**Kick-off: column bag palletizer**

Our dealers keep asking for a robot that stacks cement, dry-mix and feed bags in small packing plants, where two people per shift now do it by hand. We'll build a column palletizing robot: an arm that climbs a column, turns about it and lays bags on floor pallets. Plan for 120 a year. It sells in the middle of the market, so cost matters, but a machine that stops a packing line costs us the dealer.

**Work**
- One bag at a time, up to 50 kg. 25 kg bags measure 300 × 600 × 120 mm and 50 kg bags 400 × 600 × 140 mm. A line keeps one size for days; resetting by hand is fine.
- 700 bags an hour with a quarter turn between pick-up and pallet, two shifts a day.
- Bag centres 1.15 to 1.85 m from the turning axis, from a bare 150 mm pallet up to a 1.8 m stack, over an arc of 270°.
- Bags laid within 10 mm.

**Site**
- Ceiling 3.4 m. Base and its drive within a 1.1 m circle. Under 1.25 t.
- Cement dust, 5 to 40 °C.
- Ten M16 floor anchors on a 780 mm circle.
- The pick-up table has 50 mm gaps at 120 mm pitch, open below the bag.
- 400 V three-phase, 6.5 kW; air at 0.6 MPa. Controls stand in a separate floor cabinet and plug in.
- Tool flange to ISO 9409-1-125-6-M10.

**Safety and service**
- ISO 10218. Loss of power or air must drop neither arm nor bag.
- Any motor can be changed with the column standing.

We have our own sheet-metal, welding, machining and coating shops, and the usual suppliers of castings, mouldings, gears, grinding, extrusions and drive parts.

# The design

**A bag at two metres**

I start at the far end. A 50 kg bag needs a gripper, which I put at 55 kg, and a wrist with its carrier at 29 kg. That makes 134 kg. I give the wrist axis a range of 680 to 2,070 mm, which leaves room for pallets that stand badly.

For the reach there are two candidates: a folding arm with an elbow, or a straight arm with a trolley. The elbow of two 1.03 m links would carry 134 × 9.81 × 1.03 = 1.35 kNm of tilt, and its play would show at the bag. The straight arm always sticks out 2.32 m, but at full reach the gripper passes that anyway, so it costs no room inside the fence. I take the straight arm.

It has two beams of 50 × 100 × 6 mm tube, 300 mm apart, with the wrist hanging between them so that the load doesn't twist either one. With the arm's own weight the root sees about 3.1 kNm. Over 75,000 mm³ of section that is 41 MPa, and the 134 kg bend the beams 3 mm at full reach. Two shifts make some 2.8 million cycles a year, so the root welds decide, not the tube. A tapered gusset under each beam, with its toe ground to run out at 12°, brings the stress range there to an estimated 70 MPa, close to what ground welds bear in the long run. That is thin, and it goes on the test list. A crack there would bring down arm and bag, so the beams must first be made stronger, for the usual safety factor of 1.35 on fatigue. Thicker walls alone don't surely do it. Walls of 10 mm add 32 kg and put 3.4 kNm on 110,000 mm³, or 31 MPa; in step with that the range falls to 53 MPa, a factor of 70 / 53 = 1.3. Walls of 12 mm add 47 kg, and slewing then takes some 2,750 Nm of its drive's 2,800 before friction. Section, gusset and slew drive have to be worked out together, and the lift recalculated with the added weight.

The trolley runs on size 20 rails, pulled by a 25 mm toothed belt with steel cords. At 90°/s the 134 kg pull outward with 1.57² × 2.07 × 134 = 680 N. A 750 W servo on a 10:1 worm gearbox gives 600 N steadily and 1,400 N at peak, which covers it.

**What hangs on the chain**

Carriage, arm, trolley, gripper and bag come to 283 kg, and the lift must travel 1,860 mm at 1 m/s. A ball screw of 32 mm, 2.2 m long, whirls near 900 rpm; with a 32 mm lead it would have to turn at 1,875. A thicker screw could keep up, but it costs more and minds the dust. A duplex 12B chain has no such limit. Its 58 kN strength stands against 283 × (9.81 + 5) = 4.2 kN.

Without a counterweight the drive would hold 2.8 kN all day, over the 2.3 kN that a 3 kW servo and a 20:1 worm gearbox give steadily. Balancing the arm and half a bag would take some 258 kg and use up the weight limit. I settle on 112 kg, in five steel slabs inside the column. The steady load falls to 1.7 kN, and lifting a bag 200 mm in 0.4 s takes 1.7 + 395 × 5 / 1,000 = 3.7 kN, of 4.5 available.

The counterweight sets the column's size: a 380 mm square box, with a 15 mm face for the rails and 6 mm folded sides. At that size the column's own bending lowers the bag by less than 0.5 mm. Four size 30 guide blocks, 300 mm apart in height, each see about 5.5 kN at rest, against a rating of 38.7. They run 2 m a cycle, 5,600 km a year; their life is still to be worked out.

**Turning in cement dust**

Loaded and at full reach, the inertia about the column is about 770 kg m². A quarter turn in 1.5 s at no more than 90°/s means 3.14 rad/s², so 2,420 Nm. A gearbox on the axis would have to give all of that and would block the way for the cables. I use a slewing ring with teeth instead. Outside teeth would stand in the dust; inside teeth are shut in between deck and column.

An 18-tooth pinion drives 86 teeth through a 20:1 right-angle gearbox, 95.6:1 in all. At the 2,800 Nm limit the gearbox gives 586 Nm of its 650, and its shaft bears 586 / 0.045 / cos 20° = 13.9 kN of 16. The gearbox sits in an eccentric mount that is swung until the teeth have 0.25 mm of play at the ring's high point. With the gearbox's 4 arcmin, that is 2.9 mm at full reach. For the motor's heat, a cycle at 1.85 m counts as √((2,050² × 1.0 + 1,900² × 0.8) / 5.1) = 1,180 Nm of 1,300, too near with the beams still to grow.

The range is 330°. A dog behind the column meets an elastomer buffer at each end, good for 1,300 J against the arm's 954 J. A drive that still pushes adds 2,800 × 0.038 / 0.425 = 250 J; with beam walls of 12 mm the sum is some 1,330 J, which takes a bigger buffer.

**Holding a paper bag**

Suction leaks on dusty, porous paper, and side clamps squeeze a bag that has no stiffness. So two forks take it from below. Their 20 mm stainless tines stand at 120 mm pitch to enter the table's gaps. Each fork swings 53° on a 63 mm air cylinder. The forks slide along slotted aluminium profiles: 320 mm between them for 25 kg bags and 420 mm for 50 kg.

Braking at the drive's limit while turning puts √(7.5² + 5.1²) = 9.1 m/s² on the bag. A press plate pushes down with 480 N, and at a friction of 0.4 both faces together hold 0.4 × (490 + 960) / 50 = 11.6 m/s². If the lift brakes a climb at 5 m/s² too, 0.4 × (240 + 960) / 50 = 9.6 is left, too close on a guessed friction, so the braking limits must come down.

A crossed-roller bearing carries the gripper, so the wrist gears bear no weight. A 750 W servo with 25:1 and 2:1 gives 110 Nm, and 220 at peak.

**How it gets made**

At 120 a year no part earns a mould or a pattern. Most of the structure is S235 plate cut by laser or tube cut by saw, then welded. Faces that carry the slewing ring or rails are machined after welding, because welding moves them. The column's rail seats are milled first; then its flange is welded on and faced square to them. The wrist housing is milled from aluminium. Acetal is used where cables or guide bars rub. Motors, gearboxes, ring, rails, chain, belt and cylinders are bought.

**Leads, assembly and service**

Leads plug into two sockets that face down, out of the dust. All but the slew drive's own rise through the middle of the ring and are clamped under the deck and again 1.5 m higher. Laid straight at mid-range, they twist 165 / 1.5 = 110° a metre; I specify torsion cable for 180. The lift motor's leave through the top plate. Two cable chains take the rest on to carriage and trolley, and a rotary union with a slip ring takes air and signals to the gripper.

The slew gearbox goes into the base from below, then the ring, then the column. The counterweight is lowered onto two long bolts put through the column's back, the chain is pinned on through a hatch, and the bolts are stowed. The arm is built on a bench, bolted on and levelled by a shim at each of its four bolts.

**Check against the brief**

- 50 kg: strength and the drives' peaks met by calculation with the present beams, but the slew motor's heat is open and the arm's root welds lack their margin on fatigue: not met. Beams, gussets and slew drive are to be worked out together, the lift recalculated and the life of the welds tested.
- 700 bags an hour: the cycle adds up to 5.1 s, or 706 an hour. That leaves 0.04 s for waiting on switches. To be tested. If that is too short, moves must overlap more.
- Radius 1.15 to 1.85 m: met, 0.68 to 2.07 m. Inside 1.05 m the gripper must stay above the column's flange, so a pallet can't stand closer.
- Bare pallet to 1.8 m: met. The swinging tines pass 176 mm above the floor at the lowest and 2,036 mm at the highest. On a bare pallet the first bag falls 79 mm. Beside a 140 mm bag the opening tines must clear its top, so the next one falls about 190 mm.
- Arc of 270°: met, 330°.
- Within 10 mm: the drive's play takes at least 2.9 mm; the rest, with the bag's fall, to be tested. Between the forks the bag has 10 mm of room at each side, which could use up the limit; the buyer must say whether the table centres it.
- Bag sizes: met, 320 and 420 mm wide by 620 long, up to 150 thick.
- Ceiling 3.4 m: met, 3.08 m over the lift motor.
- Base in 1.1 m: met, about 0.98 m over the slew motor.
- Under 1.25 t: met by estimate. I allowed 1.0 t; the parts add up to nearer 1.1 t, and 12 mm walls add 47 kg. The machine must be weighed.
- Anchors and tool flange: met, ten 18 mm holes on 780 mm and six M10 on 125 mm.
- Table gaps: met, 15 mm at each side of a tine.
- Cement dust, 5 to 40 °C: ring, bearings and guide blocks are sealed, but the lift chain and the reach belt run open. To be tested, also at 40 °C; if dust wears them, they need covers.
- 6.5 kW: the motor plates add up to 6.8 kW; all four run together in the two long moves, but not all at full power. To be measured; above 6.5 kW the controller must stagger the peaks of lift and slew within each move.
- Loss of power or air: slew and lift have spring brakes, shut forks lock, and a check valve keeps the press on the bag. A fork that has stalled halfway hangs free, but the cycle waits for the switches at both ends of its stroke, so the bag then still lies on the table or hangs just over its place on the pallet. In hand mode the controller makes the arm wait for them too. To be tested.
- ISO 10218: to be assessed together with the cabinet.
- Motors: met; the carriage must be propped before the lift motor comes off with its brake, and the slew motor leaves through a window in the drum. Its gearbox doesn't: the base must be lifted for that, which would stop the line, so the gearbox's life must be worked out before release. A makeshift prop could slip and let the arm fall, so one comes with each machine: a 50 × 50 × 5 mm steel post, 2 m long, held beside the carriage by two of the flange's M16 bolts, which are swapped one at a time for longer ones. A bracket is pinned to the post in holes 50 mm apart, and its jack screw is wound up under the carriage plate. The prop is sized for 283 × 9.81 = 2.8 kN, as if the counterweight were unchained. In the lowest 110 mm of the travel the bracket has no room, and wide steel blocks from the same box go between plate and flange.
- Cost: not costed.

The model that follows doesn't have the stronger beams yet, and they hold up its release. The prop is a tool in the box and isn't drawn; it must be ready when the first machine ships.

design.py (build123d, millimetres) builds the pieces and their assembly, and ends with product, the parts list, where each made piece names the folder of its shop programs. Its other words: bodies: what moves as one, the first standing still; joins: how the copies of a body hold; joints: a tree, each at 0 in the pose drawn; stops: copies that meet at the end of a range; loops: pins that close a linkage; couples: gears, screws, belts and cables; cables: drawn only; order: each copy with the way it comes from, and how far; show: about six seconds of the product at work; stands: false if it is held, hung or bolted down; mounted: what a wall, door or bench holds; carries: the load of its use; yearly: how many are made in a year; spec: the ratings, loads, sizes and flows of such a product; drives: what moves each axis; tools: tool points with their payload. Part 1 of 5:

FILE: design.py
"""Column bag palletizer: slew, chain lift with counterweight, belt-driven reach, wrist and fork gripper."""

import cmath
import math
from collections import namedtuple
from contextlib import contextmanager
from functools import cache

from build123d import *


BOTTOM = (Align.CENTER, Align.CENTER, Align.MIN)
TOP = (Align.CENTER, Align.CENTER, Align.MAX)
CORNER = (Align.MIN, Align.MIN)
X, Y, Z = Vector(1, 0, 0), Vector(0, 1, 0), Vector(0, 0, 1)


def polar(radius, angle):
    return radius * math.cos(math.radians(angle)), radius * math.sin(math.radians(angle))


def ring_of(pcd, count, start=0):
    return [polar(pcd / 2, start + k * 360 / count) for k in range(count)]


def grid_of(dx, dy, x=0, y=0):
    return [(x + i * dx / 2, y + j * dy / 2) for i in (-1, 1) for j in (-1, 1)]


def swung(points, angle):
    return [tuple(Vector(point).rotate(Axis.Z, angle))[:2] for point in points]


def row_of(pitch, count, middle=0):
    return [middle + (k - (count - 1) / 2) * pitch for k in range(count)]


# ---------------------------------------------------------------- standard sizes
CLEAR = {4: 4.5, 5: 5.5, 6: 6.6, 8: 9, 10: 11, 12: 13.5, 16: 18}  # ISO 273 clearance holes
PITCH = {4: 0.7, 5: 0.8, 6: 1, 8: 1.25, 10: 1.5, 12: 1.75, 16: 2}
CAP_HEAD = {4: (7, 3), 5: (8.5, 4), 6: (10, 5), 8: (13, 6), 10: (16, 8), 12: (18, 10), 16: (24, 14)}  # ISO 4762: head, key
COUNTERBORE = {5: (10, 6), 6: (11, 7), 16: (26, 17)}  # diameter, depth
HEX_HEAD = {6: (10, 4), 8: (13, 5.3), 10: (16, 6.4), 12: (18, 7.5), 16: (24, 10)}  # ISO 4017: flats, height
LOCK_NUT = {8: (6.8, 9.2), 10: (8.4, 11.4), 12: (10.8, 14.4)}  # ISO 7040: hexagon, overall
NUT_16 = (24, 14.8)  # ISO 4032: flats, height
WASHER = {12: (13, 24, 2.5)}  # ISO 7089
THICK_WASHER = {8: (8.4, 23, 4), 16: (17, 45, 6)}  # DIN 6340
Key = namedtuple("Key", "width height seat hub length")  # DIN 6885 A; seat, hub: depth in shaft and hub
KEY_6, KEY_8, KEY_10, KEY_14 = Key(6, 6, 3.5, 2.8, 32), Key(8, 7, 4, 3.3, 40), Key(10, 8, 5, 3.3, 125), Key(14, 9, 5.5, 3.8, 63)
SLIP, TIGHT, REGISTER = 0.04, 0.02, 0.1  # off or on a shaft's diameter; play of a large spigot
BEARING_FIT = 0.01  # on a shaft in a ball bearing, k5
LEAD_IN, EDGE_THREAD = 0.5, 23  # chamfer of fits; depth of threads in the edges of plates
DOWEL_D, DOWEL_L = 10, 30
DOWEL_WAY, DOWEL_SLOT = 10.1, 14  # of two pins in a weldment, one enters a round hole and the other a slot of this length
SWITCH_D, SWITCH_PITCH, SWITCH_L, SWITCH_GAP, SWITCH_NUT = 12, 1, 65, 2, (17, 4)  # inductive switch M12 x 1; each flag passes across its face
EARTH_D, LUG_T, LUG_TIP = 6, 1, (18, 0, 3.2)  # ring lugs on masked spots, each under a screw of its own

Worm = namedtuple("Worm", "length base top offset width hollow bore flange key")  # flange: output axis to motor face
WORM_90 = Worm(206, 103, 135, 90, 134, 140, 35, 145, KEY_10)
WORM_40 = Worm(100, 50, 72, 40, 72, 78, 18, 88, KEY_6)
SLEW_RATIO, LIFT_RATIO, REACH_RATIO, WRIST_RATIO = 20, 20, 10, 25
Servo = namedtuple("Servo", "side length flange pilot pcd screw shaft shaft_length key cap", defaults=[0])  # cap: diameter of a round end cap
SLEW_SERVO = Servo(130, 220, 12, 110, 145, 8, 22, 55, 6, 86)  # with its brake
LIFT_SERVO = Servo(130, 290, 12, 110, 145, 8, 22, 55, 6, 86)  # with its brake
REACH_SERVO = WRIST_SERVO = Servo(80, 110, 8, 70, 90, 6, 19, 35, 6)
PILOT_H, SOCKET_H, RATING_PLATE = 3, 14, (44, 32, 0.5)
ELBOW_D, ELBOW_L, ELBOWS_APART = 24, 35, 40  # angled sockets of the slew and lift motors
Guide = namedtuple("Guide", "width height waist pitch screw head sink top gap block body flange long steel along across thread deep")
LIFT_GUIDE = Guide(28, 26, 20.5, 80, 8, 14, 12, 42, 6, 90, 58, 16, 97.4, 70, 52, 72, 10, 16)  # size 30, flanged
ARM_GUIDE = Guide(20, 17.5, 14.6, 60, 5, 9.5, 8.5, 30, 4.6, 44, 44, 8, 77.5, 50.5, 36, 32, 5, 6)  # size 20
SEAT_DEPTH, SEAT_PLAY = 1, 0.2  # milled seats of rails and guide blocks
Pillow = namedtuple("Pillow", "height length width bolts slot slot_length foot top body bore seat inner short rim")
PILLOW_205 = Pillow(36.5, 140, 38, 105, 13, 18, 15, 71, 27, 25, 52, 34.1, 14.3, 33.7)
Flanged = namedtuple("Flanged", "side bolts hole foot hub body middle bore seat outer inner short rim")
FLANGED_206 = Flanged(108, 83, 12, 14, 80, 31, 18, 30, 62, 19, 38.1, 15.9, 39.7)  # UCF206
GRUB_D, GRUB_L, GRUB_END = 6, 6, 5
Bearing = namedtuple("Bearing", "bore outside width")
BEARING_6205, BEARING_6201 = Bearing(25, 52, 15), Bearing(12, 32, 10)
Buffer = namedtuple("Buffer", "d height thread stud")
SLEW_BUFFER = Buffer(90, 80, 16, 14)  # takes the 954 J of the loaded arm at full reach and full speed
SHOCK_D, SHOCK_PITCH, SHOCK_L, SHOCK_NUT = 25, 1.5, 105, (30, 8)  # shock absorbers M25 x 1.5 at both ends of lift and reach
SHOCK_STROKE, SHOCK_ROD, SHOCK_BUTTON = 25, 8, (22, 10)  # the whole stroke lies free beyond each range
# Grease nipples DIN 71412 A on the slewing ring and on the nozzle for its teeth
GREASE_NIPPLE_D = 6  # thread, major diameter
GREASE_NIPPLE_DEEP = 5.5  # length of the thread
GREASE_NIPPLE_AF = 7  # hexagon, across flats
GREASE_NIPPLE_BODY = 3  # height of the hexagon
GREASE_NIPPLE_ANGLE = 0  # the head's lean from the thread's axis
GREASE_NIPPLE_Z = 3  # height at which the head's axis leaves the thread's
GREASE_NIPPLE_OUT = 0  # along the head's axis to its foot
GREASE_NIPPLE_HEAD = 6.5  # diameter of the head's bead, which the coupler grips

# ---------------------------------------------------------------- base
FOOT_D, FOOT_T, ANCHOR_PCD = 840, 25, 780
DRIVE_ANGLE, ANCHORS = 225, 10
ANCHOR_HOLES = ring_of(ANCHOR_PCD, ANCHORS, DRIVE_ANGLE + 180 / ANCHORS)
FOOT_OPENING_D = 600
DRUM_D, DRUM_T, DRUM_H = 680, 10, 315
HAND_HOLE = (100, -74, 165)  # diameter, angle, height above the foot
BASE_EARTH = polar(190, -45)  # under the deck
MOTOR_WINDOW = (DRIVE_ANGLE, 27, 0, 175)  # its middle and its width in degrees, its sill and its head above the foot
GUARD_T, GUARD_Y, GUARD_OUT, GUARD_H, GUARD_TOE = 10, 80, 82, 165, (140, 75)
DECK_D, DECK_T = 690, 25
DECK_SPIGOT, CABLE_BORE = 5, 64
GRIP_W, GRIP_T, GRIP_SCREWS = 76, 20, grid_of(58, 58)  # cable clamps under the deck and on the duct
DECK_Z = FOOT_T + DRUM_H
STUD_HOLES = ring_of(400, 4, DRIVE_ANGLE + 45)  # studs draw the deck, and later the whole base, down on the mill's table here
BOX_ANGLE, BOX_UNDER, BOX_W, BOX_H, BOX_OUT, BOX_T, BOX_BEND = 34, 180, 200, 65, 60, 4, 52  # its flanks run back from the front to the drum
BOX_Z = BOX_UNDER + BOX_H / 2
BOX_WINDOW = (BOX_ANGLE, 32, 165, 210)  # the leads pass from the box into the drum
SUPPORT_Y, SUPPORT_W, SUPPORT_H, SUPPORT_T = 125, 44, 65, 6  # one under each flank of the box
PLUG_L, PLUG_W, PLUG_H, PLUG_FLANGE, PLUG_BACK, PLUG_CUT, PLUG_CUT_R, PLUG_SCREWS = 93, 43, 28, 4, 12, (65, 35), 3, (83, 32)  # size 10B bulkhead housing
PLUG_R, PLUG_ANGLES, PLUG_LEVER = 370, (-10, 10), (57, 38, 10)  # the sockets face down from the box's floor, out of the dust
INLET_ANGLE, INLET_D, INLET_STUB = 76, 16, 12

SLEW_RANGE = (-285, 45)  # the 30 degrees that the arm can't reach lie toward the cabinet
SLEW_DEAD = (360 + SLEW_RANGE[0] - SLEW_RANGE[1]) / 2
RING_OD, RING_ID, RING_RACE, RING_H, RING_STEP = 662, 458, 560, 60, 10  # the outer ring stands on the deck; the inner ring has the teeth, and turns
RING_BOLTS, RING_OUTER_PCD, RING_INNER_PCD, RING_BALL, RING_NIPPLE_ANGLE = 20, 626, 494, 25, 126  # balls and nipple
RING_OUTER_SCREWS, RING_INNER_SCREWS = ring_of(RING_OUTER_PCD, RING_BOLTS, 180 / RING_BOLTS), ring_of(RING_INNER_PCD, RING_BOLTS)
RING_Z, RING_W, RING_SEAT_D, RING_PILOT_D = DECK_Z + DECK_T - DECK_SPIGOT, RING_H - RING_STEP, RING_RACE - 0.8, RING_RACE - 1
KEY_WAY_D, KEY_WAYS = 25, RING_INNER_SCREWS[15:18:2]  # from behind the hand hole a key reaches each of the inner ring's screws as the column turns
# The slewing ring's seats on deck and turntable are wider than the lathe swings, so they are ground on a rotary table
TURNTABLE_T, TURNTABLE_REGISTER = 24, 5
TURNTABLE_Z = RING_Z + RING_H - TURNTABLE_REGISTER
Gear = namedtuple("Gear", "module teeth width backlash")
SLEW_GEAR, SLEW_PINION, GEAR_BORE = Gear(5, 86, 40, 0.125), Gear(5, 18, 54, 0.125), 422
PINION_R = SLEW_GEAR.module * (SLEW_GEAR.teeth - SLEW_PINION.teeth) / 2
BEVEL_W, BEVEL_FLANGE, BEVEL_PILOT, BEVEL_SCREWS = 142, 16, (130, 30), ring_of(165, 4, 45)  # right-angle planetary gearbox
BEVEL_DROP, BEVEL_OUT, BEVEL_NECK_D, BEVEL_SHOULDER, BEVEL_THREAD = 230, 100, 100, (55, 32), 36
SPLINE_D, SPLINE_MODULE, SPLINE_TEETH, SPLINE_TOOTH = 40, 2, 18, 4.18  # DIN 5480 40 x 2 x 18
MOUNT_D, MOUNT_T, MOUNT_SPIGOT, MOUNT_SPOT = 220, 15, (150, 19), (226, 5)
MOUNT_THROW, MOUNT_SLOT = 7, (14, 40)  # the eccentric mount is swung in its slots until the teeth have 0.25 of play at the ring's marked high point
MOUNT_SCREW_R, MOUNT_SCREW_ANGLES = 98, (-110, -70, 70, 110)
MOUNT_THREAD = MOUNT_T + 2 * PITCH[10]  # of the gearbox's screws; two run out in the foot of the spigot
NOZZLE_R, NOZZLE_ANGLE, NOZZLE_D, NOZZLE_COLLAR, NOZZLE_NOSE = 200, -80, 16, (20, 5), (14, 32)  # greases the ring's teeth as the column turns
NOZZLE_BORE, NOZZLE_JET, NOZZLE_THREAD = (5, 58), (4, 55), 8
FLAG_R, SLEW_SWITCH_ANGLE, SLEW_FLAG_LEAD, SLEW_FLAG_OUT = 86, 70, 25, 44  # a flag passes the switch so many degrees before each end
DOG_ANGLE, DOG_R, DOG_W, DOG_H = 90, 435, 80, 100  # behind the column
DOG_FOOT, DOG_FOOT_T, DOG_FOOT_R = [(122, 272), (122, 325), (42, 485)], 25, 15  # half its outline; three of the flange's bolts hold it
SLEW_STOP_T, SLEW_STOP_R, SLEW_STOP_Z, SLEW_STOP_TOE = 30, (365, 470), (100, 450), 15  # a fin, let into the deck and welded down the drum beside the column, toward the back
SLEW_BUFFER_AT, DECK_LOBE, STOP_SLOT_PLAY = (425, 405), [(305, 120), (390, 35)], (2, 0.4)  # out and up; half the outline of the lobe that holds the fin; at the slot's end and across it
SLEW_STOP_ANGLE = DOG_ANGLE + SLEW_RANGE[1] + SLEW_DEAD

# ---------------------------------------------------------------- column
FLANGE_D, FLANGE_T = 700, 25
FLANGE_BOLTS = ring_of(RING_OUTER_PCD, RING_BOLTS)
FLANGE_RECESS, FLANGE_GROOVE_ID, FLANGE_BORE = 3, 456, 80  # the seat is faced square to the rails once the column is welded on
FLANGE_STUDS = grid_of(250, 250)  # tie rods hold the welded column in the mill's fixture here
ACCESS_D, ACCESS_STUB, ACCESS_COLLAR = 20, 14, (25, 4)  # screw plug DIN 908
FEELER_HOLE = (0, 216)  # over the high point of the ring's teeth, so that a feeler reaches the mesh
ACCESS_HOLES = [FEELER_HOLE, *RING_OUTER_SCREWS[6:9:2]]  # through the other two a key reaches the outer ring's screws
FLANGE_Z = TURNTABLE_Z + TURNTABLE_T - FLANGE_RECESS
COLUMN_W, COLUMN_H = 380, 2340
FACE_T, SHELL_T, SHELL_R = 15, 6, 9
COLUMN_Z = FLANGE_Z + FLANGE_T
HEAD_Z = COLUMN_Z + COLUMN_H
LIFT_RAIL_X, LIFT_RAIL_L, LIFT_RAIL_Z, LIFT_RAIL_SCREWS = 160, 2320, 1640, 29
LIFT_RAIL_Y = -COLUMN_W / 2 + SEAT_DEPTH
LIFT_FLAG_X = 50
LIFT_FLAGS, FACE_BOLTS = [(LIFT_FLAG_X, 2690), (LIFT_FLAG_X, 930)], [(-118, 2690), (118, 2690)]
EXIT_D, EXIT_Y, EXIT_Z = 52, 120, 2065
COLUMN_EARTH = (60, 2075)
LINER_COLLAR, LINER_BODY, LINER_BORE, LINER_MOUTH, LINER_SCREWS = (110, 8), (68, FLANGE_T + 5), 60, 3, ring_of(96, 3)  # keeps the cables off the steel edges
LINER_THREAD = 12
DUCT_W, DUCT_T, DUCT_R, DUCT_TILT = 80, 2, 4, 6  # leans from the axis to the back wall, and shuts the cables off from the counterweight
DUCT_CAP_W, DUCT_CAP_T = 88, 10
DUCT_Y = COLUMN_W / 2 - SHELL_T - DUCT_CAP_W / 2
DUCT_L = DUCT_Y / math.sin(math.radians(DUCT_TILT))
DUCT_TOP = COLUMN_Z + polar(DUCT_L, DUCT_TILT)[0]
HATCH, HATCH_Z = (200, 240, 30), (1950, 2630)  # in the back: to the cable clamp, and to the counterweight's chain pin
COVER, COVER_T, COVER_SCREWS = (250, 290, 10), 3, grid_of(226, 220)
PARK_D, PARK_X, PARK_Z = 16, 130, 2273  # two bolts, put through the back and screwed into bosses inside the face, carry the unchained counterweight
PARK_L, PARK_THREAD, PARK_BOSS, PARK_LEAD_IN = 360, 57, (30, 30), 2  # DIN 931; the boss's diameter and length
PARK_STOW, PARK_STOW_DEPTH = [(-60, 230), (60, 230)], 20  # out of use they stand in the flange behind the column
SIDE_HOLE_D, SIDE_HOLE_Y, SIDE_HOLES = 6, -153, row_of(COLUMN_H / 8, 7, COLUMN_H / 2)  # a row along the front edge of each side
EYE_T, EYE_H, EYE_R, EYE_D, EYE_AT, EYE_Y, EYE_Z = 15, 137, 38, 36, (53, 102), 0, 2277
GUIDE_W, GUIDE_T, GUIDE_L, GUIDE_UP = 20, 10, 2280, 20
TOP_LUG, TOP_LUG_Y = (30, 40, 20), (-5, 150)  # out from the wall, along it, thick
TOP_T, TOP_OVERHANG, TOP_CORNER, NOTCH_W, NOTCH_END = 20, 60, 15, 60, -30
GLAND_AT, GLAND_D, GLAND_PITCH, GLAND_STUB = [(-130, 95), (-85, 95)], 20, 1.5, 9
CHAIN_PITCH, CHAIN_ROLLER, CHAIN_PLATE_H, CHAIN_PIN, CHAIN_W = 19.05, 12.07, 16.13, 5.72, 42.16  # 12B-2
CHAIN_ROW, CHAIN_INSIDE, CHAIN_OVER, CHAIN_PLATES = 9.73, 11.68, 15.62, [(-18.49, 1.8), (0, 3.6), (18.49, 1.8)]
CHAIN_LINKS = 131
SPROCKET_TEETH, SPROCKET_OD, SPROCKET_TOOTH_W, SPROCKET_HUB_D, SPROCKET_L, SPROCKET_BORE = 30, 190, 10.8, 90, 70, 50
SPROCKET_R = CHAIN_PITCH / 2 / math.sin(math.pi / SPROCKET_TEETH)
SPROCKET_Z = HEAD_Z + TOP_T + WORM_90.base
LIFT_BOX_X, LIFT_BOX_FEET, LIFT_COLLAR_D = -108, (170, 100), 60
RISER_X, RISER_W, RISER_T = 100, 190, 15  # an upright plate carries the outboard bearing, and a rib braces it out to the top plate's edge
RISER_H, RISER_R, RISER_BORE = 170, 30, 45
RIB_FOOT, RIB_T = 68, 10
RIB_HEAD = 30

# ---------------------------------------------------------------- carriage and counterweight
LIFT_RANGE = (-175, 1685)
CARRIAGE_W, CARRIAGE_H, CARRIAGE_T, CARRIAGE_Z, LIFT_BLOCKS_APART = 420, 400, 20, 880, 300
CARRIAGE_Y = LIFT_RAIL_Y - LIFT_GUIDE.top + SEAT_DEPTH
CHAIN_Y = CARRIAGE_Y - CARRIAGE_T / 2
SPROCKET_Y = CHAIN_Y + SPROCKET_R
WEIGHT_Y = SPROCKET_Y + SPROCKET_R
ANCHOR_L, ANCHOR_W, ANCHOR_FOOT, ANCHOR_PIN_Z, ANCHOR_SCREW_X = 90, 20, 15, 35, 33
ANCHOR_HEAD, ANCHOR_H, ANCHOR_SLOT, ANCHOR_PIN_D = 34.5, 44, (5, 17), 5.8
ANCHOR_NOTCH = (94, 25)  # the anchor's screw heads lie level with the carriage's top edge
CHAIN_START_Z = CARRIAGE_Z + CARRIAGE_H / 2 - ANCHOR_NOTCH[1] + ANCHOR_PIN_Z
CHAIN_RUN = (SPROCKET_Z - CHAIN_START_Z) / CHAIN_PITCH  # pitches between the carriage and the sprocket
WEIGHT_TOP = SPROCKET_Z - (CHAIN_LINKS - CHAIN_RUN - SPROCKET_TEETH / 2) * CHAIN_PITCH - ANCHOR_PIN_Z
SLABS, SLAB_W, SLAB_Y, SLAB_T, SLAB_R = 5, 300, (-108, 129), 50, 10
SLAB_NOTCH, SLAB_EYES = (100, 15), [(-110, 0), (110, 0)]  # width and start of the way for the duct; M12 for the crane's eye bolts
SLAB_CORNER = (48, 34)  # cut from each front corner, to pass the parking bosses
SHOE_T, SHOE_W, SHOE_SPAN, SHOE_PLAY, TIE_ROD_L = 10, 50, 354, 1, 315
WEIGHT_H = SLABS * SLAB_T + 2 * SHOE_T
STOP_LUG, STOP_LUG_HOLE, STOP_X, STOP_LUG_Z = (37, 44, 20), 19, 85, 170
LIFT_SWITCH_Z = 1035
OUTRIGGER_L, OUTRIGGER_H, OUTRIGGER_T, PAD_L, PAD_T = 150, 78, 8, 70, 10
CARRIAGE_EARTH = (30, 0)  # on the outrigger

# ---------------------------------------------------------------- arm
REACH_RANGE = (-1040, 350)
ROOT_W, ROOT_H, ROOT_T, ROOT_DOWELS = 366, 210, 25, [(-60, -85), (60, -85)]
ROOT_DOWEL_OUT = 10  # from the plate's back
ROOT_BOLTS = [(side * x, y) for side in (-1, 1) for x, y in ((115, -80), (135, 80))]
SHIM_W, SHIM_T = 50, 1  # the arm is levelled by a shim at each bolt
GUSSET_L, GUSSET_H, GUSSET_T, GUSSET_TOE = 400, 48, 20, 3  # under each beam's root
GUSSET_RUN_OUT = 12  # once welded, the toe is ground to run out into the beam at this angle
ARM_W, ARM_Z, ARM_TIP = 350, 885, -2320
BEAM_W, BEAM_H, BEAM_T, BEAM_R = 50, 100, 6, 8
VENT_D, VENT_Z, BEAM_VENTS = 8, 17, (-2205, -1845, -815)
ARM_ROOT = CARRIAGE_Y - CARRIAGE_T - SHIM_T - ROOT_T
ARM_TOP, BEAM_X = ARM_Z + BEAM_H / 2, (ARM_W - BEAM_W) / 2
ARM_RAIL_L, ARM_RAIL_Y, ARM_RAIL_SCREWS = 1790, -1320, 30
TRAY_W, TRAY_H, TRAY_T, TRAY_FROM, TRAY_TO = 107, 45, 3, -310, -2245
SEAT_X, SEAT_FRONT, SEAT_T, SEAT_BOLT_X = (-105, 75), -440, 25, (-23, 23)
WEB_T, WEB_H, WEB_NOSE, WEB_FRONT = 10, 90, 40, SEAT_FRONT + 5
PULLEY_Y, PULLEY_Z, BELT_X = -365, 1025, -100
REACH_BOX_GAP = 2  # the gearbox hangs on the bearer by its output flange, clear of the welded seat
REACH_SPIGOT, REACH_BOX_SCREWS, REACH_BOX_THREAD = (60, 2.5), ring_of(75, 4, 45), 14
SEAT_Z = PULLEY_Z - WORM_40.length / 2 - REACH_BOX_GAP - SEAT_T
BELT_PITCH, BELT_W, BELT_TEETH, BELT_BACK, BELT_LAND, BELT_TOOTH = 8, 25, 505, 1.55, 0.69, [(1.4, 3.1), (2.7, 0)]  # HTD 8M
PULLEY_TEETH, PULLEY_W, PULLEY_FLANGE_D, PULLEY_HUB_D, PULLEY_L = 26, 28, 72, 46, 46
PULLEY_COLLAR_D, PULLEY_ROOT = 32, 1.5  # radius at the shoulders of the shaft's two ends
BEARER_W, BEARER_T, BEARER_SCREWS = 100, 45, (-38, 38)
BEARER_PILOT = (REACH_SPIGOT[0] + SLIP, 3)  # bored in line with the seat of the bearing, which takes the belt's pull off the gearbox
BEARER_X = -WORM_40.width / 2 - BEARER_T
PULLEY_R = PULLEY_TEETH * BELT_PITCH / (2 * math.pi)
IDLER_TEETH, IDLER_W, IDLER_FLANGE_D, IDLER_FLARE = 32, 34, 87, 15  # HTD 8M teeth between two flanges, which flare by this angle to lead the belt in
IDLER_WAIST, SPACER_D, SPACER_BORE, SPACER_L = 27, 17, 12.2, 6
IDLER_R = IDLER_TEETH * BELT_PITCH / (2 * math.pi)  # of the belt's pitch line
BELT_SPAN = (BELT_TEETH * BELT_PITCH - math.pi * (PULLEY_R + IDLER_R)) / 2
IDLER_Y, IDLER_Z = PULLEY_Y - BELT_SPAN, PULLEY_Z - PULLEY_R + IDLER_R
CHEEK_T, CHEEK_R, CHEEK_Y = 12, 42, -2270
CHEEK_SLOT, AXLE_D, JACK_D, JACK_L = 29, 12, 6, 35  # two jack screws draw the belt to 950 N
CHEEK_GAP = 2 * BEARING_6201.width + 3 * SPACER_L
REACH_SHOCK_Z, ANVIL_H, ANVIL_T = 915, 50, 12
REACH_FLAG, REACH_FLAG_TOP, REACH_FLAG_LEAD = (30, 110, 10), 920, 80  # a flag comes under the switch so far before each end

# ---------------------------------------------------------------- trolley and wrist
WRIST_Y, WRIST_ANGLE, WRIST_RANGE, PAYLOAD = -1720, 17, (-180, 180), 50
TROLLEY_W, TROLLEY_Y, TROLLEY_T, TROLLEY_R, TROLLEY_BLOCKS = 360, (-130, 205), 12, 25, (-75, 165)
TROLLEY_Z = ARM_TOP + ARM_GUIDE.top - 2 * SEAT_DEPTH
TROLLEY_TOP = TROLLEY_Z + TROLLEY_T
TROLLEY_HOLE_D, ROLLER_RECESS = 130, 2
ROLLER_BEARING, ROLLER_RACE, ROLLER_D, ROLLER_SINK = Bearing(80, 165, 22), 124, 9, 5.4
ROLLER_OUTER, ROLLER_INNER = ring_of(148, 10), ring_of(97, 10)
ROLLER_Z = TROLLEY_Z + ROLLER_RECESS - ROLLER_BEARING.width
WRIST_GEAR, WRIST_PINION = Gear(2, 64, 20, 0.08), Gear(2, 32, 22, 0.08)
WRIST_OFFSET = WRIST_GEAR.module * (WRIST_GEAR.teeth + WRIST_PINION.teeth) / 2
WRIST_HUB_D, WRIST_HUB_H, WRIST_SPIGOT, WRIST_BORE = 112, 22, 8, 32
SMALL_HUB_D, SMALL_HUB_H, PLANET_SHOULDER = 36, 16, PILOT_H + 2  # the pinion stops on a shoulder that stands proud of the gearbox
HOUSING_W, HOUSING_L, HOUSING_H, HOUSING_R, HOUSING_ROOF = 146, 218, 54, 14, 10
HOUSING_Y = (HOUSING_L - HOUSING_W) / 2
HOUSING_ROOM, HOUSING_NOSE_ROOM, HOUSING_SCREWS = 136, 84, grid_of(HOUSING_W - 24, HOUSING_L - 24, 0, HOUSING_Y)
HOUSING_DOWELS, HOUSING_DOWEL_DEPTH = [(-58, 85), (58, 85)], 20  # they fix the centre distance of the wrist gears
HOUSING_TOP = TROLLEY_TOP + HOUSING_H
PLANET_D, PLANET_L, PLANET_HEAD, PLANET_HEAD_L, PLANET_NECK_L = 80, 168, 90, 28, 28
PLANET_PILOT, PLANET_SCREWS, PLANET_SHAFT, PLANET_SHAFT_L = 60, ring_of(70, 4, 45), 20, 42
UNION_D, UNION_H, UNION_FLANGE_D, UNION_FLANGE_T, UNION_SCREWS, UNION_HOLE_D = 52, 80, 78, 6, ring_of(66, 3, 30), 40
POST_W, POST_T, POST_R, POST_AT = 40, 3, 4, (BEAM_X, 140)
POST_FOOT, POST_FOOT_T, POST_SCREWS = (50, 116, 5), 8, [(0, -48), (0, 48)]
SHELF_X, SHELF_Y, SHELF_T = (125, 275), (102, 165), 6
CLAMP_W, CLAMP_L, CLAMP_CAP, CLAMP_Y, CLAMP_GROOVES, CLAMP_GROOVE = 50, 74, 10, 131, 9, (6, 3.4)
CLAMP_H = round(PULLEY_Z - PULLEY_R - BELT_BACK - TROLLEY_TOP, 1)
CLAMP_SCREWS = grid_of(36, 48)
STRIKER_W, STRIKER_H, STRIKER_T, STRIKER_X, STRIKER_SCREWS = 170, 70, 25, -20, (-50, 50)
TROLLEY_SWITCH, TROLLEY_EARTH = (108, 60), (100, 170)
SPINDLE_BORE, SPINDLE_HEAD_H, SPINDLE_THREAD = 66, 30, 14
SPINDLE_PORT_D, SPINDLE_PORT_Z, SPINDLE_PORTS = 24, 36, (30, 150)  # the hose leaves at the first angle, and the lead with its plug at the second
TOOL_D, TOOL_T, TOOL_RECESS, TOOL_PCD, TOOL_PIN_D = 160, 16, (80, 8), 125, 10.01  # ISO 9409-1-125-6-M10, with recess 80 H7 and pin hole 10 H7
CENTRING_D, CENTRING_L, CENTRING_SEAT = TOOL_RECESS[0] - TIGHT, 13, 6  # pressed into the gripper plate
TOOL_SCREWS, TOOL_DOWEL = ring_of(TOOL_PCD, 6, 30), polar(TOOL_PCD / 2, 0)

# ---------------------------------------------------------------- gripper
PROFILE_W, PROFILE_L, PROFILE_X, PROFILE_Z, PROFILE_R, PROFILE_CAP = 45, 692, 178, 720, 3, 4
SLOT_W, SLOT_LIP, SLOT_ROOM, SLOT_SIDE, SLOT_DEPTH, SLOT_FLOOR, PROFILE_BORE, PROFILE_VOID = 10.2, 5, 20, 10, 14, 13.6, 10, 7.5
PROFILE_TOP, PROFILE_UNDER = PROFILE_Z + PROFILE_W / 2, PROFILE_Z - PROFILE_W / 2
PLATE_Y, PLATE_T, PLATE_SCREW_Y = (-125, 190), 12, 105
PLATE_W = 2 * PROFILE_X + PROFILE_W
TOOL_Z = PROFILE_TOP + PLATE_T
TERMINAL, TERMINAL_Y, TERMINAL_END, TERMINAL_BASE, TERMINAL_SCREWS = (170, 60, 40), 155, 40, 18, grid_of(74, 40)  # three valves on one manifold
TERMINAL_ROWS, TERMINAL_PAIR, TERMINAL_FEED_X, TERMINAL_SENSOR_X, FITTING = (11, 29), 20, 68, 55, (15, 16)  # heights of its two rows of ports; a push-in fitting
Plug = namedtuple("Plug", "d length thread pitch reach")
GRIPPER_PLUG, SENSOR_PLUG = Plug(20, 42, 16, 0.75, 6), Plug(10, 30, 8, 1, 6.5)
CLIP_PLACES = [Pos(150, 60) * Rot(0, 0, 180), Pos(-160, TERMINAL_Y) * Rot(0, 0, 90)]  # each holds the hoses and leads of one fork
CLIP_D, CLIP_W, CLIP_T, CLIP_LINER, CLIP_WIDE = 16, 12, 0.8, 1.5, 14.4  # P-clip: bundle, band, rubber
CLIP_BEND, CLIP_HOLE, CLIP_SCREW_X, CLIP_END, CLIP_RUN, CLIP_ARC, CLIP_GAP = 1.5, 5.3, 14.5, 20.5, 7, 294, 0.2
BRIDGE_W, BRIDGE_SCREW_Y = 80, 20
PRESS_BODY, PRESS_SCREWS, PRESS_STROKE, PRESS_GUIDES, PRESS_FOOT = (112, 48, 112.5), grid_of(98, 34), 75, 78, (110, 44, 10)  # reaches bags 80 to 150 thick
PRESS_OUT, PRESS_THREAD, PRESS_ROD, PRESS_GUIDE_D = 2, 20, 14, 20
PRESS_PORT_X, PRESS_PORT_IN, PRESS_REED_X = 12, 14, -34
PORT_D, PORT_PITCH, PORT_STUB = 9.73, 0.907, 6  # G1/8
BANJO_D, BANJO_L, BANJO_PILOT, SENSOR_BOX = 18, 44, (0, 22, 24), (26, 14, 16)  # the fittings in the press cylinder's two ports
PRESS_W, PRESS_D, PRESS_LIP, PRESS_T, PRESS_R, PRESS_FOOT_SCREWS = 300, 250, 22, 3, 4, grid_of(96, 30)
PRESS_Z = PROFILE_UNDER - PLATE_T - PRESS_BODY[2] - PRESS_OUT - PRESS_FOOT[2]
# The forks are set to the bag: each one's two pillow blocks and its cylinder's foot slide along the profiles' slots and are clamped there.
# Shut, they take 320 x 154 x 620 (31 litres) when set for 25 kg bags, as they stand here, and 420 x 154 x 620 (40 litres) for 50 kg bags.
FORK_SETTINGS, BAG_KG, FORK_SWING = {25: 150, 50: 200}, 25, 53
PIVOT_Y = FORK_SETTINGS[BAG_KG]
PIVOT_Z = PROFILE_UNDER - PILLOW_205.height
SWING_T, SWING_X, SWING_HUB_R, SLEEVE_D = 20, 220, 39, 50
SWING_KNEE, SWING_WAIST, SWING_LEG, SWING_L = (78, -36), (50, -62), (50, 70), 212  # out from and above the pivot
LEVER_L, LEVER_ANGLE, LEVER_R, LEVER_HUB_R = 90, 64, 20, 43
LEVER_PIN = polar(LEVER_L, LEVER_ANGLE)
FORK_TUBE, FORK_WALL, FORK_R, BAR_L, BAR_DROP = 20, 2, 2.5, 650, (112, 198)
FINGERS, FINGER_PITCH, FINGER_H, TINE_L = 6, 120, 175, 170
FINGER_HOLE_D, FINGER_HOLE_AT = 5, 80  # in each upright, just above the lower bar
BUSH_D, BUSH_HOLE_D = 13, 13.2  # welded through the bars and dressed flush, so that the bolts clamp solid steel
RAM_X, RAM_STROKE, RAM_BORE, RAM_SIDE, RAM_CAP, RAM_TIE, RAM_ROD = 285, 80, 63, 75, 30, 56.5, 20  # ISO 15552
RAM_L, RAM_EYE, RAM_COLLAR, RAM_OUT = 121 + RAM_STROKE, 32, (45, 27), 109  # RAM_OUT: front face to rod eye, drawn in
EYE_BALL, EYE_BALL_W, EYE_HEAD, EYE_HEAD_W, EYE_SHANK = 28.6, 21, 38, 15, 64  # rod end M16
REED_SLOT, REED, REED_IN = (4, 3), (25, 3.9, 5), 18  # a switch at each end of the forks' strokes, and at the top of the press's
RAM_TUBE_D, RAM_RIDGE = 70, 21
RAM_SLOT_X, RAM_LOCK = RAM_TIE / 2 - 7, (22, 12)  # a sprung pin locks the rod when it is out and the air is off
RAM_SHUT = RAM_EYE + RAM_L + RAM_OUT + RAM_STROKE
RAM_PIN = (PIVOT_Y + LEVER_PIN[0], PIVOT_Z + LEVER_PIN[1])
RAM_TILT = math.degrees(math.asin((RAM_PIN[1] - PROFILE_Z) / RAM_SHUT))
RAM_PIVOT_Y = RAM_PIN[0] - polar(RAM_SHUT, RAM_TILT)[0]
FOOT_PLATE, FOOT_PLATE_SCREW_X, PIVOT_POST_D, PIVOT_POST_NOSE, PIVOT_POST_THREAD = (90, 40, 8), 31, 30, (22, 4), 24
LEVER_FACE = RAM_X - EYE_BALL_W / 2  # the balls of the cylinder's eyes bear here
PIVOT_POST_L = LEVER_FACE - PLATE_W / 2 - FOOT_PLATE[2]

# ---------------------------------------------------------------- cable chains
# A chain leaves its fixed pin along its own +x, turns left and comes back to its moving pin.
Track = namedtuple("Track", "pitch height width wall bar pin radius links resting")  # resting: links that never leave the straight
LIFT_TRACK = Track(68, 50, 70, 9, 6, 14, 120, 25, 3)
ARM_TRACK = Track(48, 42, 75, 8, 6, 12, 100, 46, 20)
TRACK_FLOOR, TRACK_FOOT, TRACK_SCREWS, TRACK_LEAD, TRACK_PLAY = 9, 0.5, (-14, 14), 30, 3
LIFT_TRACK_X, LIFT_TRACK_TOP, LIFT_TRACK_END = 315, 1945, 990
LIFT_TRACK_FRONT = CARRIAGE_Y - CARRIAGE_T + OUTRIGGER_T + LIFT_TRACK.height / 2 + TRACK_FOOT
LIFT_TRACK_BACK = LIFT_TRACK_FRONT + 2 * LIFT_TRACK.radius
HANGER_L, HANGER_H, HANGER_FOOT, HANGER_T, HANGER_SCREWS = 165, 80, 55, 6, (-22, 22)
HANGER_Y, HANGER_Z, HANGER_SCREW_OUT = LIFT_TRACK_BACK + LIFT_TRACK.height / 2 + TRACK_FOOT, LIFT_TRACK_TOP + LIFT_TRACK.pitch / 2, 40
ARM_TRACK_X, ARM_TRACK_START, ARM_TRACK_END, ARM_TRACK_TOP = 232, -420, 100, 1169
ARM_TRACK_Z = ARM_Z - BEAM_H / 2 + TRAY_T + ARM_TRACK.height / 2 + TRACK_FOOT
SHELF_TOP = ARM_TRACK_TOP - ARM_TRACK.height / 2 - TRACK_FOOT


# ================================================================ shared features
def bore(points, d, z, depth=None, way=-1):
    """Holes from the level z, downward or (way 1) upward; right through without a depth."""
    with Locations(*[(x, y, z) for x, y in points]):
        Cylinder(d / 2, depth or 1000, align=TOP if way < 0 else BOTTOM, mode=Mode.SUBTRACT)


def lead_in(point, d, z, size=LEAD_IN, way=1):
    """A chamfer at the mouth of a bore that opens upward, or (way -1) downward."""
    with Locations(facing((*point, z), way * Z)):
        Cone(d / 2, d / 2 + size, size, align=TOP, mode=Mode.SUBTRACT)


def dowel_ways(points, z, depth):
    """For two pins side by side along x: a hole and a slot, down from the level z."""
    bore(points[:1], DOWEL_WAY, z, depth)
    with BuildSketch(Plane.XY.offset(z)) as slot:
        with Locations(points[1]):
            SlotOverall(DOWEL_SLOT, DOWEL_WAY)
    extrude(slot.sketch, -depth, mode=Mode.SUBTRACT)


def tapped(place, d, depth):
    """A blind tapped hole down the -z of a place: the thread, and the tap drill's run-out under it."""
    with Locations(place):
        Cylinder(d / 2, depth, align=TOP, mode=Mode.SUBTRACT)
        Cylinder((d - PITCH[d]) / 2, depth + 3 * PITCH[d], align=TOP, mode=Mode.SUBTRACT)


def keyway(d, key, z=0, depth=1000):
    """A hub's keyway, on +x."""
    with Locations((0, 0, z)):
        Box(d / 2 + key.hub, key.width, depth, align=(Align.MIN, Align.CENTER, Align.MIN), mode=Mode.SUBTRACT)


def facing(point, normal, along=None):
    return Plane(origin=point, x_dir=along, z_dir=normal).location


def turned(points):
    """Half the section of a turned piece, from (diameter, z) corners."""
    return Plane.XZ * Face(Wire.make_polygon([(d / 2, z) for d, z in points]))


def tube_section(width, height, wall, radius):
    with BuildSketch(Plane.YZ) as section:
        RectangleRounded(width, height, radius)
        RectangleRounded(width - 2 * wall, height - 2 * wall, max(radius - wall, 0.5), mode=Mode.SUBTRACT)
    return section.sketch


def channel_section(width, left, right, wall, radius):
    """Folded sheet seen along y: its web lies on z = 0 and its legs stand up; a leg of 0 is left off."""
    with BuildSketch(Plane.XZ) as section:
        for grow, mode in ((wall, Mode.ADD), (0, Mode.SUBTRACT)):
            with Locations((0, wall - grow)):
                RectangleRounded(width - 2 * (wall - grow), 2000, radius + grow, align=(Align.CENTER, Align.MIN), mode=mode)
        for side, leg in ((-1, left), (1, right)):
            with Locations((side * width / 2, leg)):
                Rectangle(2 * (wall + radius), 2000, align=(Align.CENTER, Align.MIN), mode=Mode.SUBTRACT)
        with Locations((0, max(left, right))):
            Rectangle(width, 2000, align=(Align.CENTER, Align.MIN), mode=Mode.SUBTRACT)
    return section.sketch


def mitre(x, angle, end):
    """Saws a bar off through the point x of its axis; end 1 is the far end."""
    split(bisect_by=Plane(origin=(x, 0, 0), z_dir=(-end, end * math.tan(math.radians(angle)), 0)))


def flank_angle(gear, r, thinner):
    """Half the angle that an involute tooth of 20 degrees spans at the radius r."""
    pitch_r = gear.module * gear.teeth / 2

    def involute(radius):
        pressure = math.acos(min(pitch_r * math.cos(math.radians(20)) / radius, 1))
        return math.tan(pressure) - pressure

    return math.degrees((math.pi * gear.module / 2 - thinner) / (2 * pitch_r) + involute(pitch_r) - involute(r))


def inner_gear_outline(gear, bore_d):
    """The opening of a gear with its teeth inside, a gap on +x."""
    tip_r, flank_r = bore_d / 2, gear.module * (gear.teeth / 2 + 1)
    flank = [(r, flank_angle(gear, r, -gear.backlash)) for r in (tip_r, (tip_r + flank_r) / 2, flank_r)]
    wide, narrow, step, edges = flank[0][1], flank[-1][1], 360 / gear.teeth, []
    for a in (k * step for k in range(gear.teeth)):
        edges += [Edge.make_three_point_arc(*[polar(r, a + side * half) for r, half in flank]) for side in (-1, 1)]
        edges.append(Edge.make_three_point_arc(polar(flank_r, a - narrow), polar(flank_r + 0.25 * gear.module, a), polar(flank_r, a + narrow)))
        edges.append(Edge.make_three_point_arc(polar(tip_r, a + wide), polar(tip_r, a + step / 2), polar(tip_r, a + step - wide)))
    return Face(Wire.combine(edges)[0])


def spline_corners(hub):
    # The flanks of the DIN 5480 spline are drawn straight
    pitch_r, less = SPLINE_MODULE * SPLINE_TEETH / 2, 0 if hub else 0.1 * SPLINE_MODULE
    flank = [(r, math.degrees(((SPLINE_TOOTH + TIGHT * hub) / 2 - (r - pitch_r) * math.tan(math.radians(30))) / r)) for r in (pitch_r - less, SPLINE_D / 2 - less)]
    tooth = [(r, -half) for r, half in flank] + flank[::-1]
    return [polar(r, k * 360 / SPLINE_TEETH + half) for k in range(SPLINE_TEETH) for r, half in tooth]


def gear_outline(gear):
    """Teeth outside, the first on +x."""
    pitch_r = gear.module * gear.teeth / 2
    base_r, tip_r, root_r = pitch_r * math.cos(math.radians(20)), pitch_r + gear.module, pitch_r - 1.25 * gear.module

    def half(r):
        return flank_angle(gear, r, gear.backlash)

    start = root_r + gear.module * (0.5 if base_r > root_r + 0.5 * gear.module else 0.4)
    radii = [start + (tip_r - start) * (k / 4) ** 1.5 for k in range(5)]
    foot, step, edges = half(start) + math.degrees((0.31 + 1.4 / gear.teeth) * gear.module / root_r), 360 / gear.teeth, []
    for a in (k * step for k in range(gear.teeth)):
        for side in (-1, 1):
            edges.append(Edge.make_spline([Vector(*polar(r, a + side * half(r))) for r in radii]))
            edges.append(Edge.make_three_point_arc(polar(start, a + side * half(start)), polar(root_r + 0.15 * gear.module, a + side * (0.68 * half(start) + 0.32 * foot)), polar(root_r, a + side * foot)))
        edges.append(Edge.make_three_point_arc(polar(tip_r, a - half(tip_r)), polar(tip_r, a), polar(tip_r, a + half(tip_r))))
        edges.append(Edge.make_three_point_arc(polar(root_r, a + foot), polar(root_r, a + step / 2), polar(root_r, a + step - foot)))
    return Face(Wire.combine(edges)[0])


def shaft_outline(steps):
    """Corners of a stepped shaft from (diameter, length) steps, with a lead-in at each end of a step that stands proud."""
    points, z = [], 0
    for k, (d, length) in enumerate(steps):
        below, above = steps[k - 1][0] if k else 0, steps[k + 1][0] if k + 1 < len(steps) else 0
        points += [(d - 2 * LEAD_IN, z), (d, z + LEAD_IN)] if d > below else [(d, z)]
        z += length
        points += [(d, z - LEAD_IN), (d - 2 * LEAD_IN, z)] if d > above else [(d, z)]
    return points


def keyed_shaft(steps, seats, taps, root=0):
    """seats: (z, diameter, key) of each keyseat; taps: the thread in the lower and the upper end; root: the radius at each end's shoulder."""
    length = sum(step[1] for step in steps)
    with BuildPart() as shaft:
        revolve(turned([(0, 0), *shaft_outline(steps), (0, length)]), Axis.Z)
        for d, z in [steps[0], (steps[-1][0], length - steps[-1][1])] if root else []:
            fillet([edge for edge in shaft.edges().filter_by(GeomType.CIRCLE) if math.dist((2 * edge.radius, edge.arc_center.Z), (d, z)) < 0.01], root)
        for z, d, key in seats:
            with BuildSketch(Plane.YZ.offset(d / 2 - key.seat)):
                with Locations((0, z)):
                    SlotOverall(key.length, key.width, rotation=90)
            extrude(amount=key.height, mode=Mode.SUBTRACT)
        for d, place in zip(taps, (facing((0, 0, 0), -Z), facing((0, 0, length), Z))):
            if d:
                tapped(place, d, 2 * d)
    return shaft.part

def spacer(outside, inside, length):
    with BuildPart() as sleeve:
        Cylinder(outside / 2, length, align=BOTTOM)
        bore([(0, 0)], inside, length)
    return sleeve.part


def block_seats(edge):
    """Milled lands in the face z = 0 for the guide blocks, from x = +-edge outward."""
    with PolarLocations(edge, 2):
        Box(1000, 1000, SEAT_DEPTH, align=(Align.MIN, Align.CENTER, Align.MIN), mode=Mode.SUBTRACT)


def tapped_lug(size, hole_x, d):
    """Welded by its face x = 0."""
    with BuildPart() as lug:
        Box(*size, align=(Align.MIN, Align.CENTER, Align.MIN))
        bore([(hole_x, 0)], d, size[2])
    return lug.part


# ================================================================ base
MOUNT_XY = swung([(PINION_R, -MOUNT_THROW)], DRIVE_ANGLE)[0]
MOUNT_HOLES = [tuple(Vector(MOUNT_XY) + polar(MOUNT_SCREW_R, DRIVE_ANGLE + angle))[:2] for angle in MOUNT_SCREW_ANGLES]
BEVEL_HOLES = [(x, y + MOUNT_THROW) for x, y in BEVEL_SCREWS]
DECK_GRIP_HOLES = swung(GRIP_SCREWS, DRIVE_ANGLE)
SLEW_SWITCH_XY, NOZZLE_XY = polar(FLAG_R, SLEW_SWITCH_ANGLE), polar(NOZZLE_R, NOZZLE_ANGLE)
INLET = facing((*polar(DRUM_D / 2, INLET_ANGLE), BOX_Z), polar(1, INLET_ANGLE))
BOX_FRONT = DRUM_D / 2 + BOX_OUT
BOX_FLAT = BOX_W / 2 - 2 * BOX_T * math.tan(math.radians(BOX_BEND / 2))  # half the front, up to its bends
BOX_KNEE = Pos(BOX_FRONT - 2 * BOX_T, BOX_FLAT) * Rot(0, 0, BOX_BEND)  # the centre of a bend; the flank runs along its y
BOX_AXIS = BOX_KNEE.inverse().position  # the drum's, seen from there
BOX_FLANK = BOX_AXIS.Y - math.sqrt((DRUM_D / 2) ** 2 - (BOX_T - BOX_AXIS.X) ** 2)
PLUG_PLACES = [Rot(0, 0, angle) * Pos(PLUG_R, 0) for angle in PLUG_ANGLES]
PLUG_HOLES = [hole for angle in PLUG_ANGLES for hole in swung(grid_of(PLUG_SCREWS[1], PLUG_SCREWS[0], PLUG_R), angle)]


def make_foot():
    with BuildPart() as foot:
        Cylinder(FOOT_D / 2, FOOT_T, align=BOTTOM)
        bore([(0, 0)], FOOT_OPENING_D, FOOT_T)
        bore(ANCHOR_HOLES, CLEAR[16], FOOT_T)
    return foot.part


def make_drum():
    middle = (DRUM_D - DRUM_T) / 2
    with BuildPart() as drum:
        Cylinder(DRUM_D / 2, DRUM_H, align=BOTTOM)
        bore([(0, 0)], DRUM_D - 2 * DRUM_T, DRUM_H)
        d, angle, z = HAND_HOLE
        for r in (middle - 2 * DRUM_T, middle + 2 * DRUM_T):  # cut in the flat, so it opens outward
            with BuildSketch(Plane(origin=(*polar(r, angle), z), x_dir=polar(1, angle + 90), z_dir=polar(1, angle))):
                Ellipse(r * math.tan(d / 2 / middle), d / 2)
        loft(ruled=True, mode=Mode.SUBTRACT)
        for angle, width, sill, head in (MOTOR_WINDOW, BOX_WINDOW):
            with BuildSketch(Plane.XY.offset(sill)):
                Polygon((0, 0), *[polar(DRUM_D, side) for side in row_of(width, 2, angle)], align=None)
            extrude(amount=head - sill, mode=Mode.SUBTRACT)
        with Locations(Pos(0, 0, -FOOT_T) * INLET):
            Cylinder(INLET_D / 2, 2 * DRUM_T, align=TOP, mode=Mode.SUBTRACT)
    return drum.part


def make_motor_guard():
    with BuildPart() as guard:
        with BuildSketch():
            Polygon((0, 0), (GUARD_TOE[0], 0), (GUARD_OUT, GUARD_TOE[1]), (GUARD_OUT, GUARD_H), (0, GUARD_H), align=None)
        extrude(amount=GUARD_T)
    return guard.part


def make_deck():
    with BuildPart() as deck:
        with BuildSketch():
            Circle(DECK_D / 2)
            with Locations(Rot(0, 0, SLEW_STOP_ANGLE)):
                Polygon(*[(x, -y) for x, y in DECK_LOBE], *DECK_LOBE[::-1], align=None)
            with PolarLocations(SLEW_STOP_R[0] - STOP_SLOT_PLAY[0], 1, SLEW_STOP_ANGLE):
                Rectangle(DECK_D, SLEW_STOP_T + STOP_SLOT_PLAY[1], align=(Align.MIN, Align.CENTER), mode=Mode.SUBTRACT)
        extrude(amount=DECK_T - DECK_SPIGOT)
        Cylinder(RING_SEAT_D / 2 - REGISTER, DECK_T, align=BOTTOM)  # spigot of the slewing ring
        bore([(0, 0)], CABLE_BORE, DECK_T)
        bore([MOUNT_XY], MOUNT_SPIGOT[0], DECK_T)
        bore([MOUNT_XY], MOUNT_SPOT[0], 0, MOUNT_SPOT[1], way=1)
        bore(MOUNT_HOLES, 12, DECK_T)
        bore(RING_OUTER_SCREWS, 16, DECK_T)
        bore(KEY_WAYS, KEY_WAY_D, DECK_T)
        bore(DECK_GRIP_HOLES + [BASE_EARTH], 6, DECK_T)
        bore(STUD_HOLES, CLEAR[10], DECK_T)
        bore([SLEW_SWITCH_XY], SWITCH_D, DECK_T)
        bore([NOZZLE_XY], NOZZLE_D, DECK_T)
    return deck.part


def box_outline(inset=0):
    """The connector box from above, about the slew axis, with its front toward +x."""
    ends = [(BOX_KNEE * Pos(x, BOX_FLANK)).position for x in (2 * BOX_T - inset, -inset)]
    half = [(BOX_FRONT - inset, BOX_W / 2 - inset * math.tan(math.radians(BOX_BEND / 2))), *[(end.X, end.Y) for end in ends]]
    with BuildSketch() as outline:
        Polygon(*half, *[(x, -y) for x, y in half[::-1]], align=None)
        fillet(outline.vertices().group_by(Axis.X)[-1], 2 * BOX_T - inset)
    return outline.sketch


def make_connector_box():
    """Front and flanks, folded from one strip."""
    with BuildPart() as box:
        with BuildSketch():
            add(box_outline())
            add(box_outline(BOX_T), mode=Mode.SUBTRACT)
        extrude(amount=BOX_H - 2 * BOX_T)
    return box.part


def make_box_lid():
    with BuildPart() as lid:
        with BuildSketch():
            add(box_outline())
            Circle(DRUM_D / 2, mode=Mode.SUBTRACT)
        extrude(amount=BOX_T)
    return lid.part


def make_box_floor():
    with BuildPart() as floor:
        add(make_box_lid())
        with BuildSketch():
            with Locations(*PLUG_PLACES):
                RectangleRounded(PLUG_CUT[1], PLUG_CUT[0], PLUG_CUT_R)
        extrude(amount=BOX_T, mode=Mode.SUBTRACT)
        bore(PLUG_HOLES, 4, BOX_T)
    return floor.part


def make_box_support():
    with BuildPart() as support:
        Box(SUPPORT_W, SUPPORT_H, SUPPORT_T, align=(Align.MIN, Align.MAX, Align.MIN))
        fillet(support.edges().filter_by(Axis.Z).group_by(Axis.X)[-1].sort_by(Axis.Y)[0], SUPPORT_T)
    return support.part


MOUNT_STEPS = [(MOUNT_D, MOUNT_T), (MOUNT_SPIGOT[0] - 2 * REGISTER, MOUNT_SPIGOT[1])]
NOZZLE_STEPS = [NOZZLE_COLLAR, (NOZZLE_D + SLIP, DECK_T), NOZZLE_NOSE]


def make_eccentric_mount():
    with BuildPart() as mount:
        add(keyed_shaft(MOUNT_STEPS, [], ()))
        bore([(0, MOUNT_THROW)], BEVEL_PILOT[0] + SLIP, 0, way=1)
        for x, y in BEVEL_HOLES:
            tapped(facing((x, y, 0), -Z), 10, MOUNT_THREAD)
        with BuildSketch():
            with Locations(*[Rot(0, 0, angle) * Pos(MOUNT_SCREW_R, 0) for angle in MOUNT_SCREW_ANGLES]):
                SlotOverall(MOUNT_SLOT[1], MOUNT_SLOT[0], rotation=90)
        extrude(amount=MOUNT_T, mode=Mode.SUBTRACT)
    return mount.part


def make_grease_nozzle():
    with BuildPart() as nozzle:
        add(keyed_shaft(NOZZLE_STEPS, [], ()))
        bore([(0, 0)], NOZZLE_BORE[0], 0, NOZZLE_BORE[1], way=1)
        bore([(0, 0)], GREASE_NIPPLE_D, 0, NOZZLE_THREAD, way=1)
        with Locations(facing((0, 0, NOZZLE_JET[1]), X)):
            Cylinder(NOZZLE_JET[0] / 2, NOZZLE_D, align=BOTTOM, mode=Mode.SUBTRACT)
    return nozzle.part


def make_slew_stop():
    """x points out from the slew axis, and y up from the floor."""
    wall, (inner, outer), (low, high) = DRUM_D / 2, SLEW_STOP_R, SLEW_STOP_Z
    with BuildPart() as stop:
        with BuildSketch():
            Polygon((wall, low), (wall + SLEW_STOP_TOE, low), (outer, DECK_Z), (outer, high), (inner, high), (inner, DECK_Z), (wall, DECK_Z), align=None)
        extrude(amount=SLEW_STOP_T)
        bore([SLEW_BUFFER_AT], SLEW_BUFFER.thread, SLEW_STOP_T)
    return stop.part


DOG_HALF = (polar(DOG_R, SLEW_DEAD)[1] - SLEW_STOP_T / 2 - SLEW_BUFFER.height) / polar(1, SLEW_DEAD)[0]
DOG_BOLTS = [polar(RING_OUTER_PCD / 2, angle) for angle in row_of(360 / RING_BOLTS, 3, 90)]


def make_slew_dog():
    """y points outward; its ends are mitred to meet the buffers squarely."""
    with BuildPart() as dog:
        Box(2 * DOG_W, DOG_W, DOG_H, align=TOP)
        for end in (-1, 1):
            mitre(end * DOG_HALF, end * SLEW_DEAD, end)
    return dog.part


def make_dog_foot():
    """About the slew axis, with the dog toward +y."""
    with BuildPart() as foot:
        with BuildSketch() as outline:
            Polygon(*DOG_FOOT, *[(-x, y) for x, y in DOG_FOOT[::-1]], align=None)
            fillet(outline.vertices(), DOG_FOOT_R)
        extrude(amount=DOG_FOOT_T)
        bore(DOG_BOLTS, CLEAR[16], DOG_FOOT_T)
    return foot.part


def pinion(gear, hub_d, hub_h, d, key):
    with BuildPart() as wheel:
        Cylinder(hub_d / 2, hub_h, align=BOTTOM)
        extrude(Pos(0, 0, hub_h) * gear_outline(gear), gear.width, dir=Z)
        bore([(0, 0)], d, 0, way=1)
        lead_in((0, 0), d, hub_h + gear.width)
        keyway(d, key)
    return wheel.part


def make_slew_pinion():
    with BuildPart() as wheel:
        extrude(gear_outline(SLEW_PINION), SLEW_PINION.width, dir=Z)
        with BuildSketch():
            Polygon(*spline_corners(hub=True), align=None)
        extrude(amount=SLEW_PINION.width, mode=Mode.SUBTRACT)
    return wheel.part


def make_turntable():
    """Rides on the slewing ring's inner ring, and reaches out over the outer ring to the flange's bolts."""
    with BuildPart() as table:
        Cylinder(RING_OD / 2, TURNTABLE_T, align=BOTTOM)
        chamfer(table.edges().sort_by(Axis.Z)[-1], LEAD_IN)
        bore([(0, 0)], RING_ID, TURNTABLE_T)
        bore([(0, 0)], RING_PILOT_D + 2 * REGISTER, 0, TURNTABLE_REGISTER, way=1)
        bore(FLANGE_BOLTS + RING_INNER_SCREWS, 16, TURNTABLE_T)
        bore(RING_OUTER_SCREWS, KEY_WAY_D, TURNTABLE_T)  # the outer ring's screws go in through these
    return table.part


# ================================================================ column
INSIDE_X, SIDE_LEG = COLUMN_W / 2 - SHELL_T, COLUMN_W - FACE_T
LIFT_RAIL_HOLES = [(side * LIFT_RAIL_X, z) for side in (-1, 1) for z in row_of(LIFT_GUIDE.pitch, LIFT_RAIL_SCREWS, LIFT_RAIL_Z)]
HANGER_HOLES = [(HANGER_Y - HANGER_SCREW_OUT + HANGER_T, HANGER_Z + dz) for dz in HANGER_SCREWS]
HANGER_TRACK_HOLES = [(LIFT_TRACK_X - COLUMN_W / 2 + dx, 0) for dx in TRACK_SCREWS]
TOP_HOLES = [(side * (INSIDE_X - TOP_LUG[0] / 2), y) for side in (-1, 1) for y in TOP_LUG_Y]
LIFT_BOX_HOLES = grid_of(LIFT_BOX_FEET[1], LIFT_BOX_FEET[0], LIFT_BOX_X, SPROCKET_Y)
RISER_HOLES = grid_of(FLANGED_206.bolts, FLANGED_206.bolts, 0, WORM_90.base)
SLEW_FLAGS = [polar(FLAG_R, SLEW_SWITCH_ANGLE - end - side * SLEW_FLAG_LEAD) for end, side in zip(SLEW_RANGE, (1, -1))]
COVER_HOLES = [(x, z + dz - COLUMN_Z) for z in HATCH_Z for x, dz in COVER_SCREWS]
PARK_HOLES = [(side * PARK_X, PARK_Z - COLUMN_Z) for side in (-1, 1)]
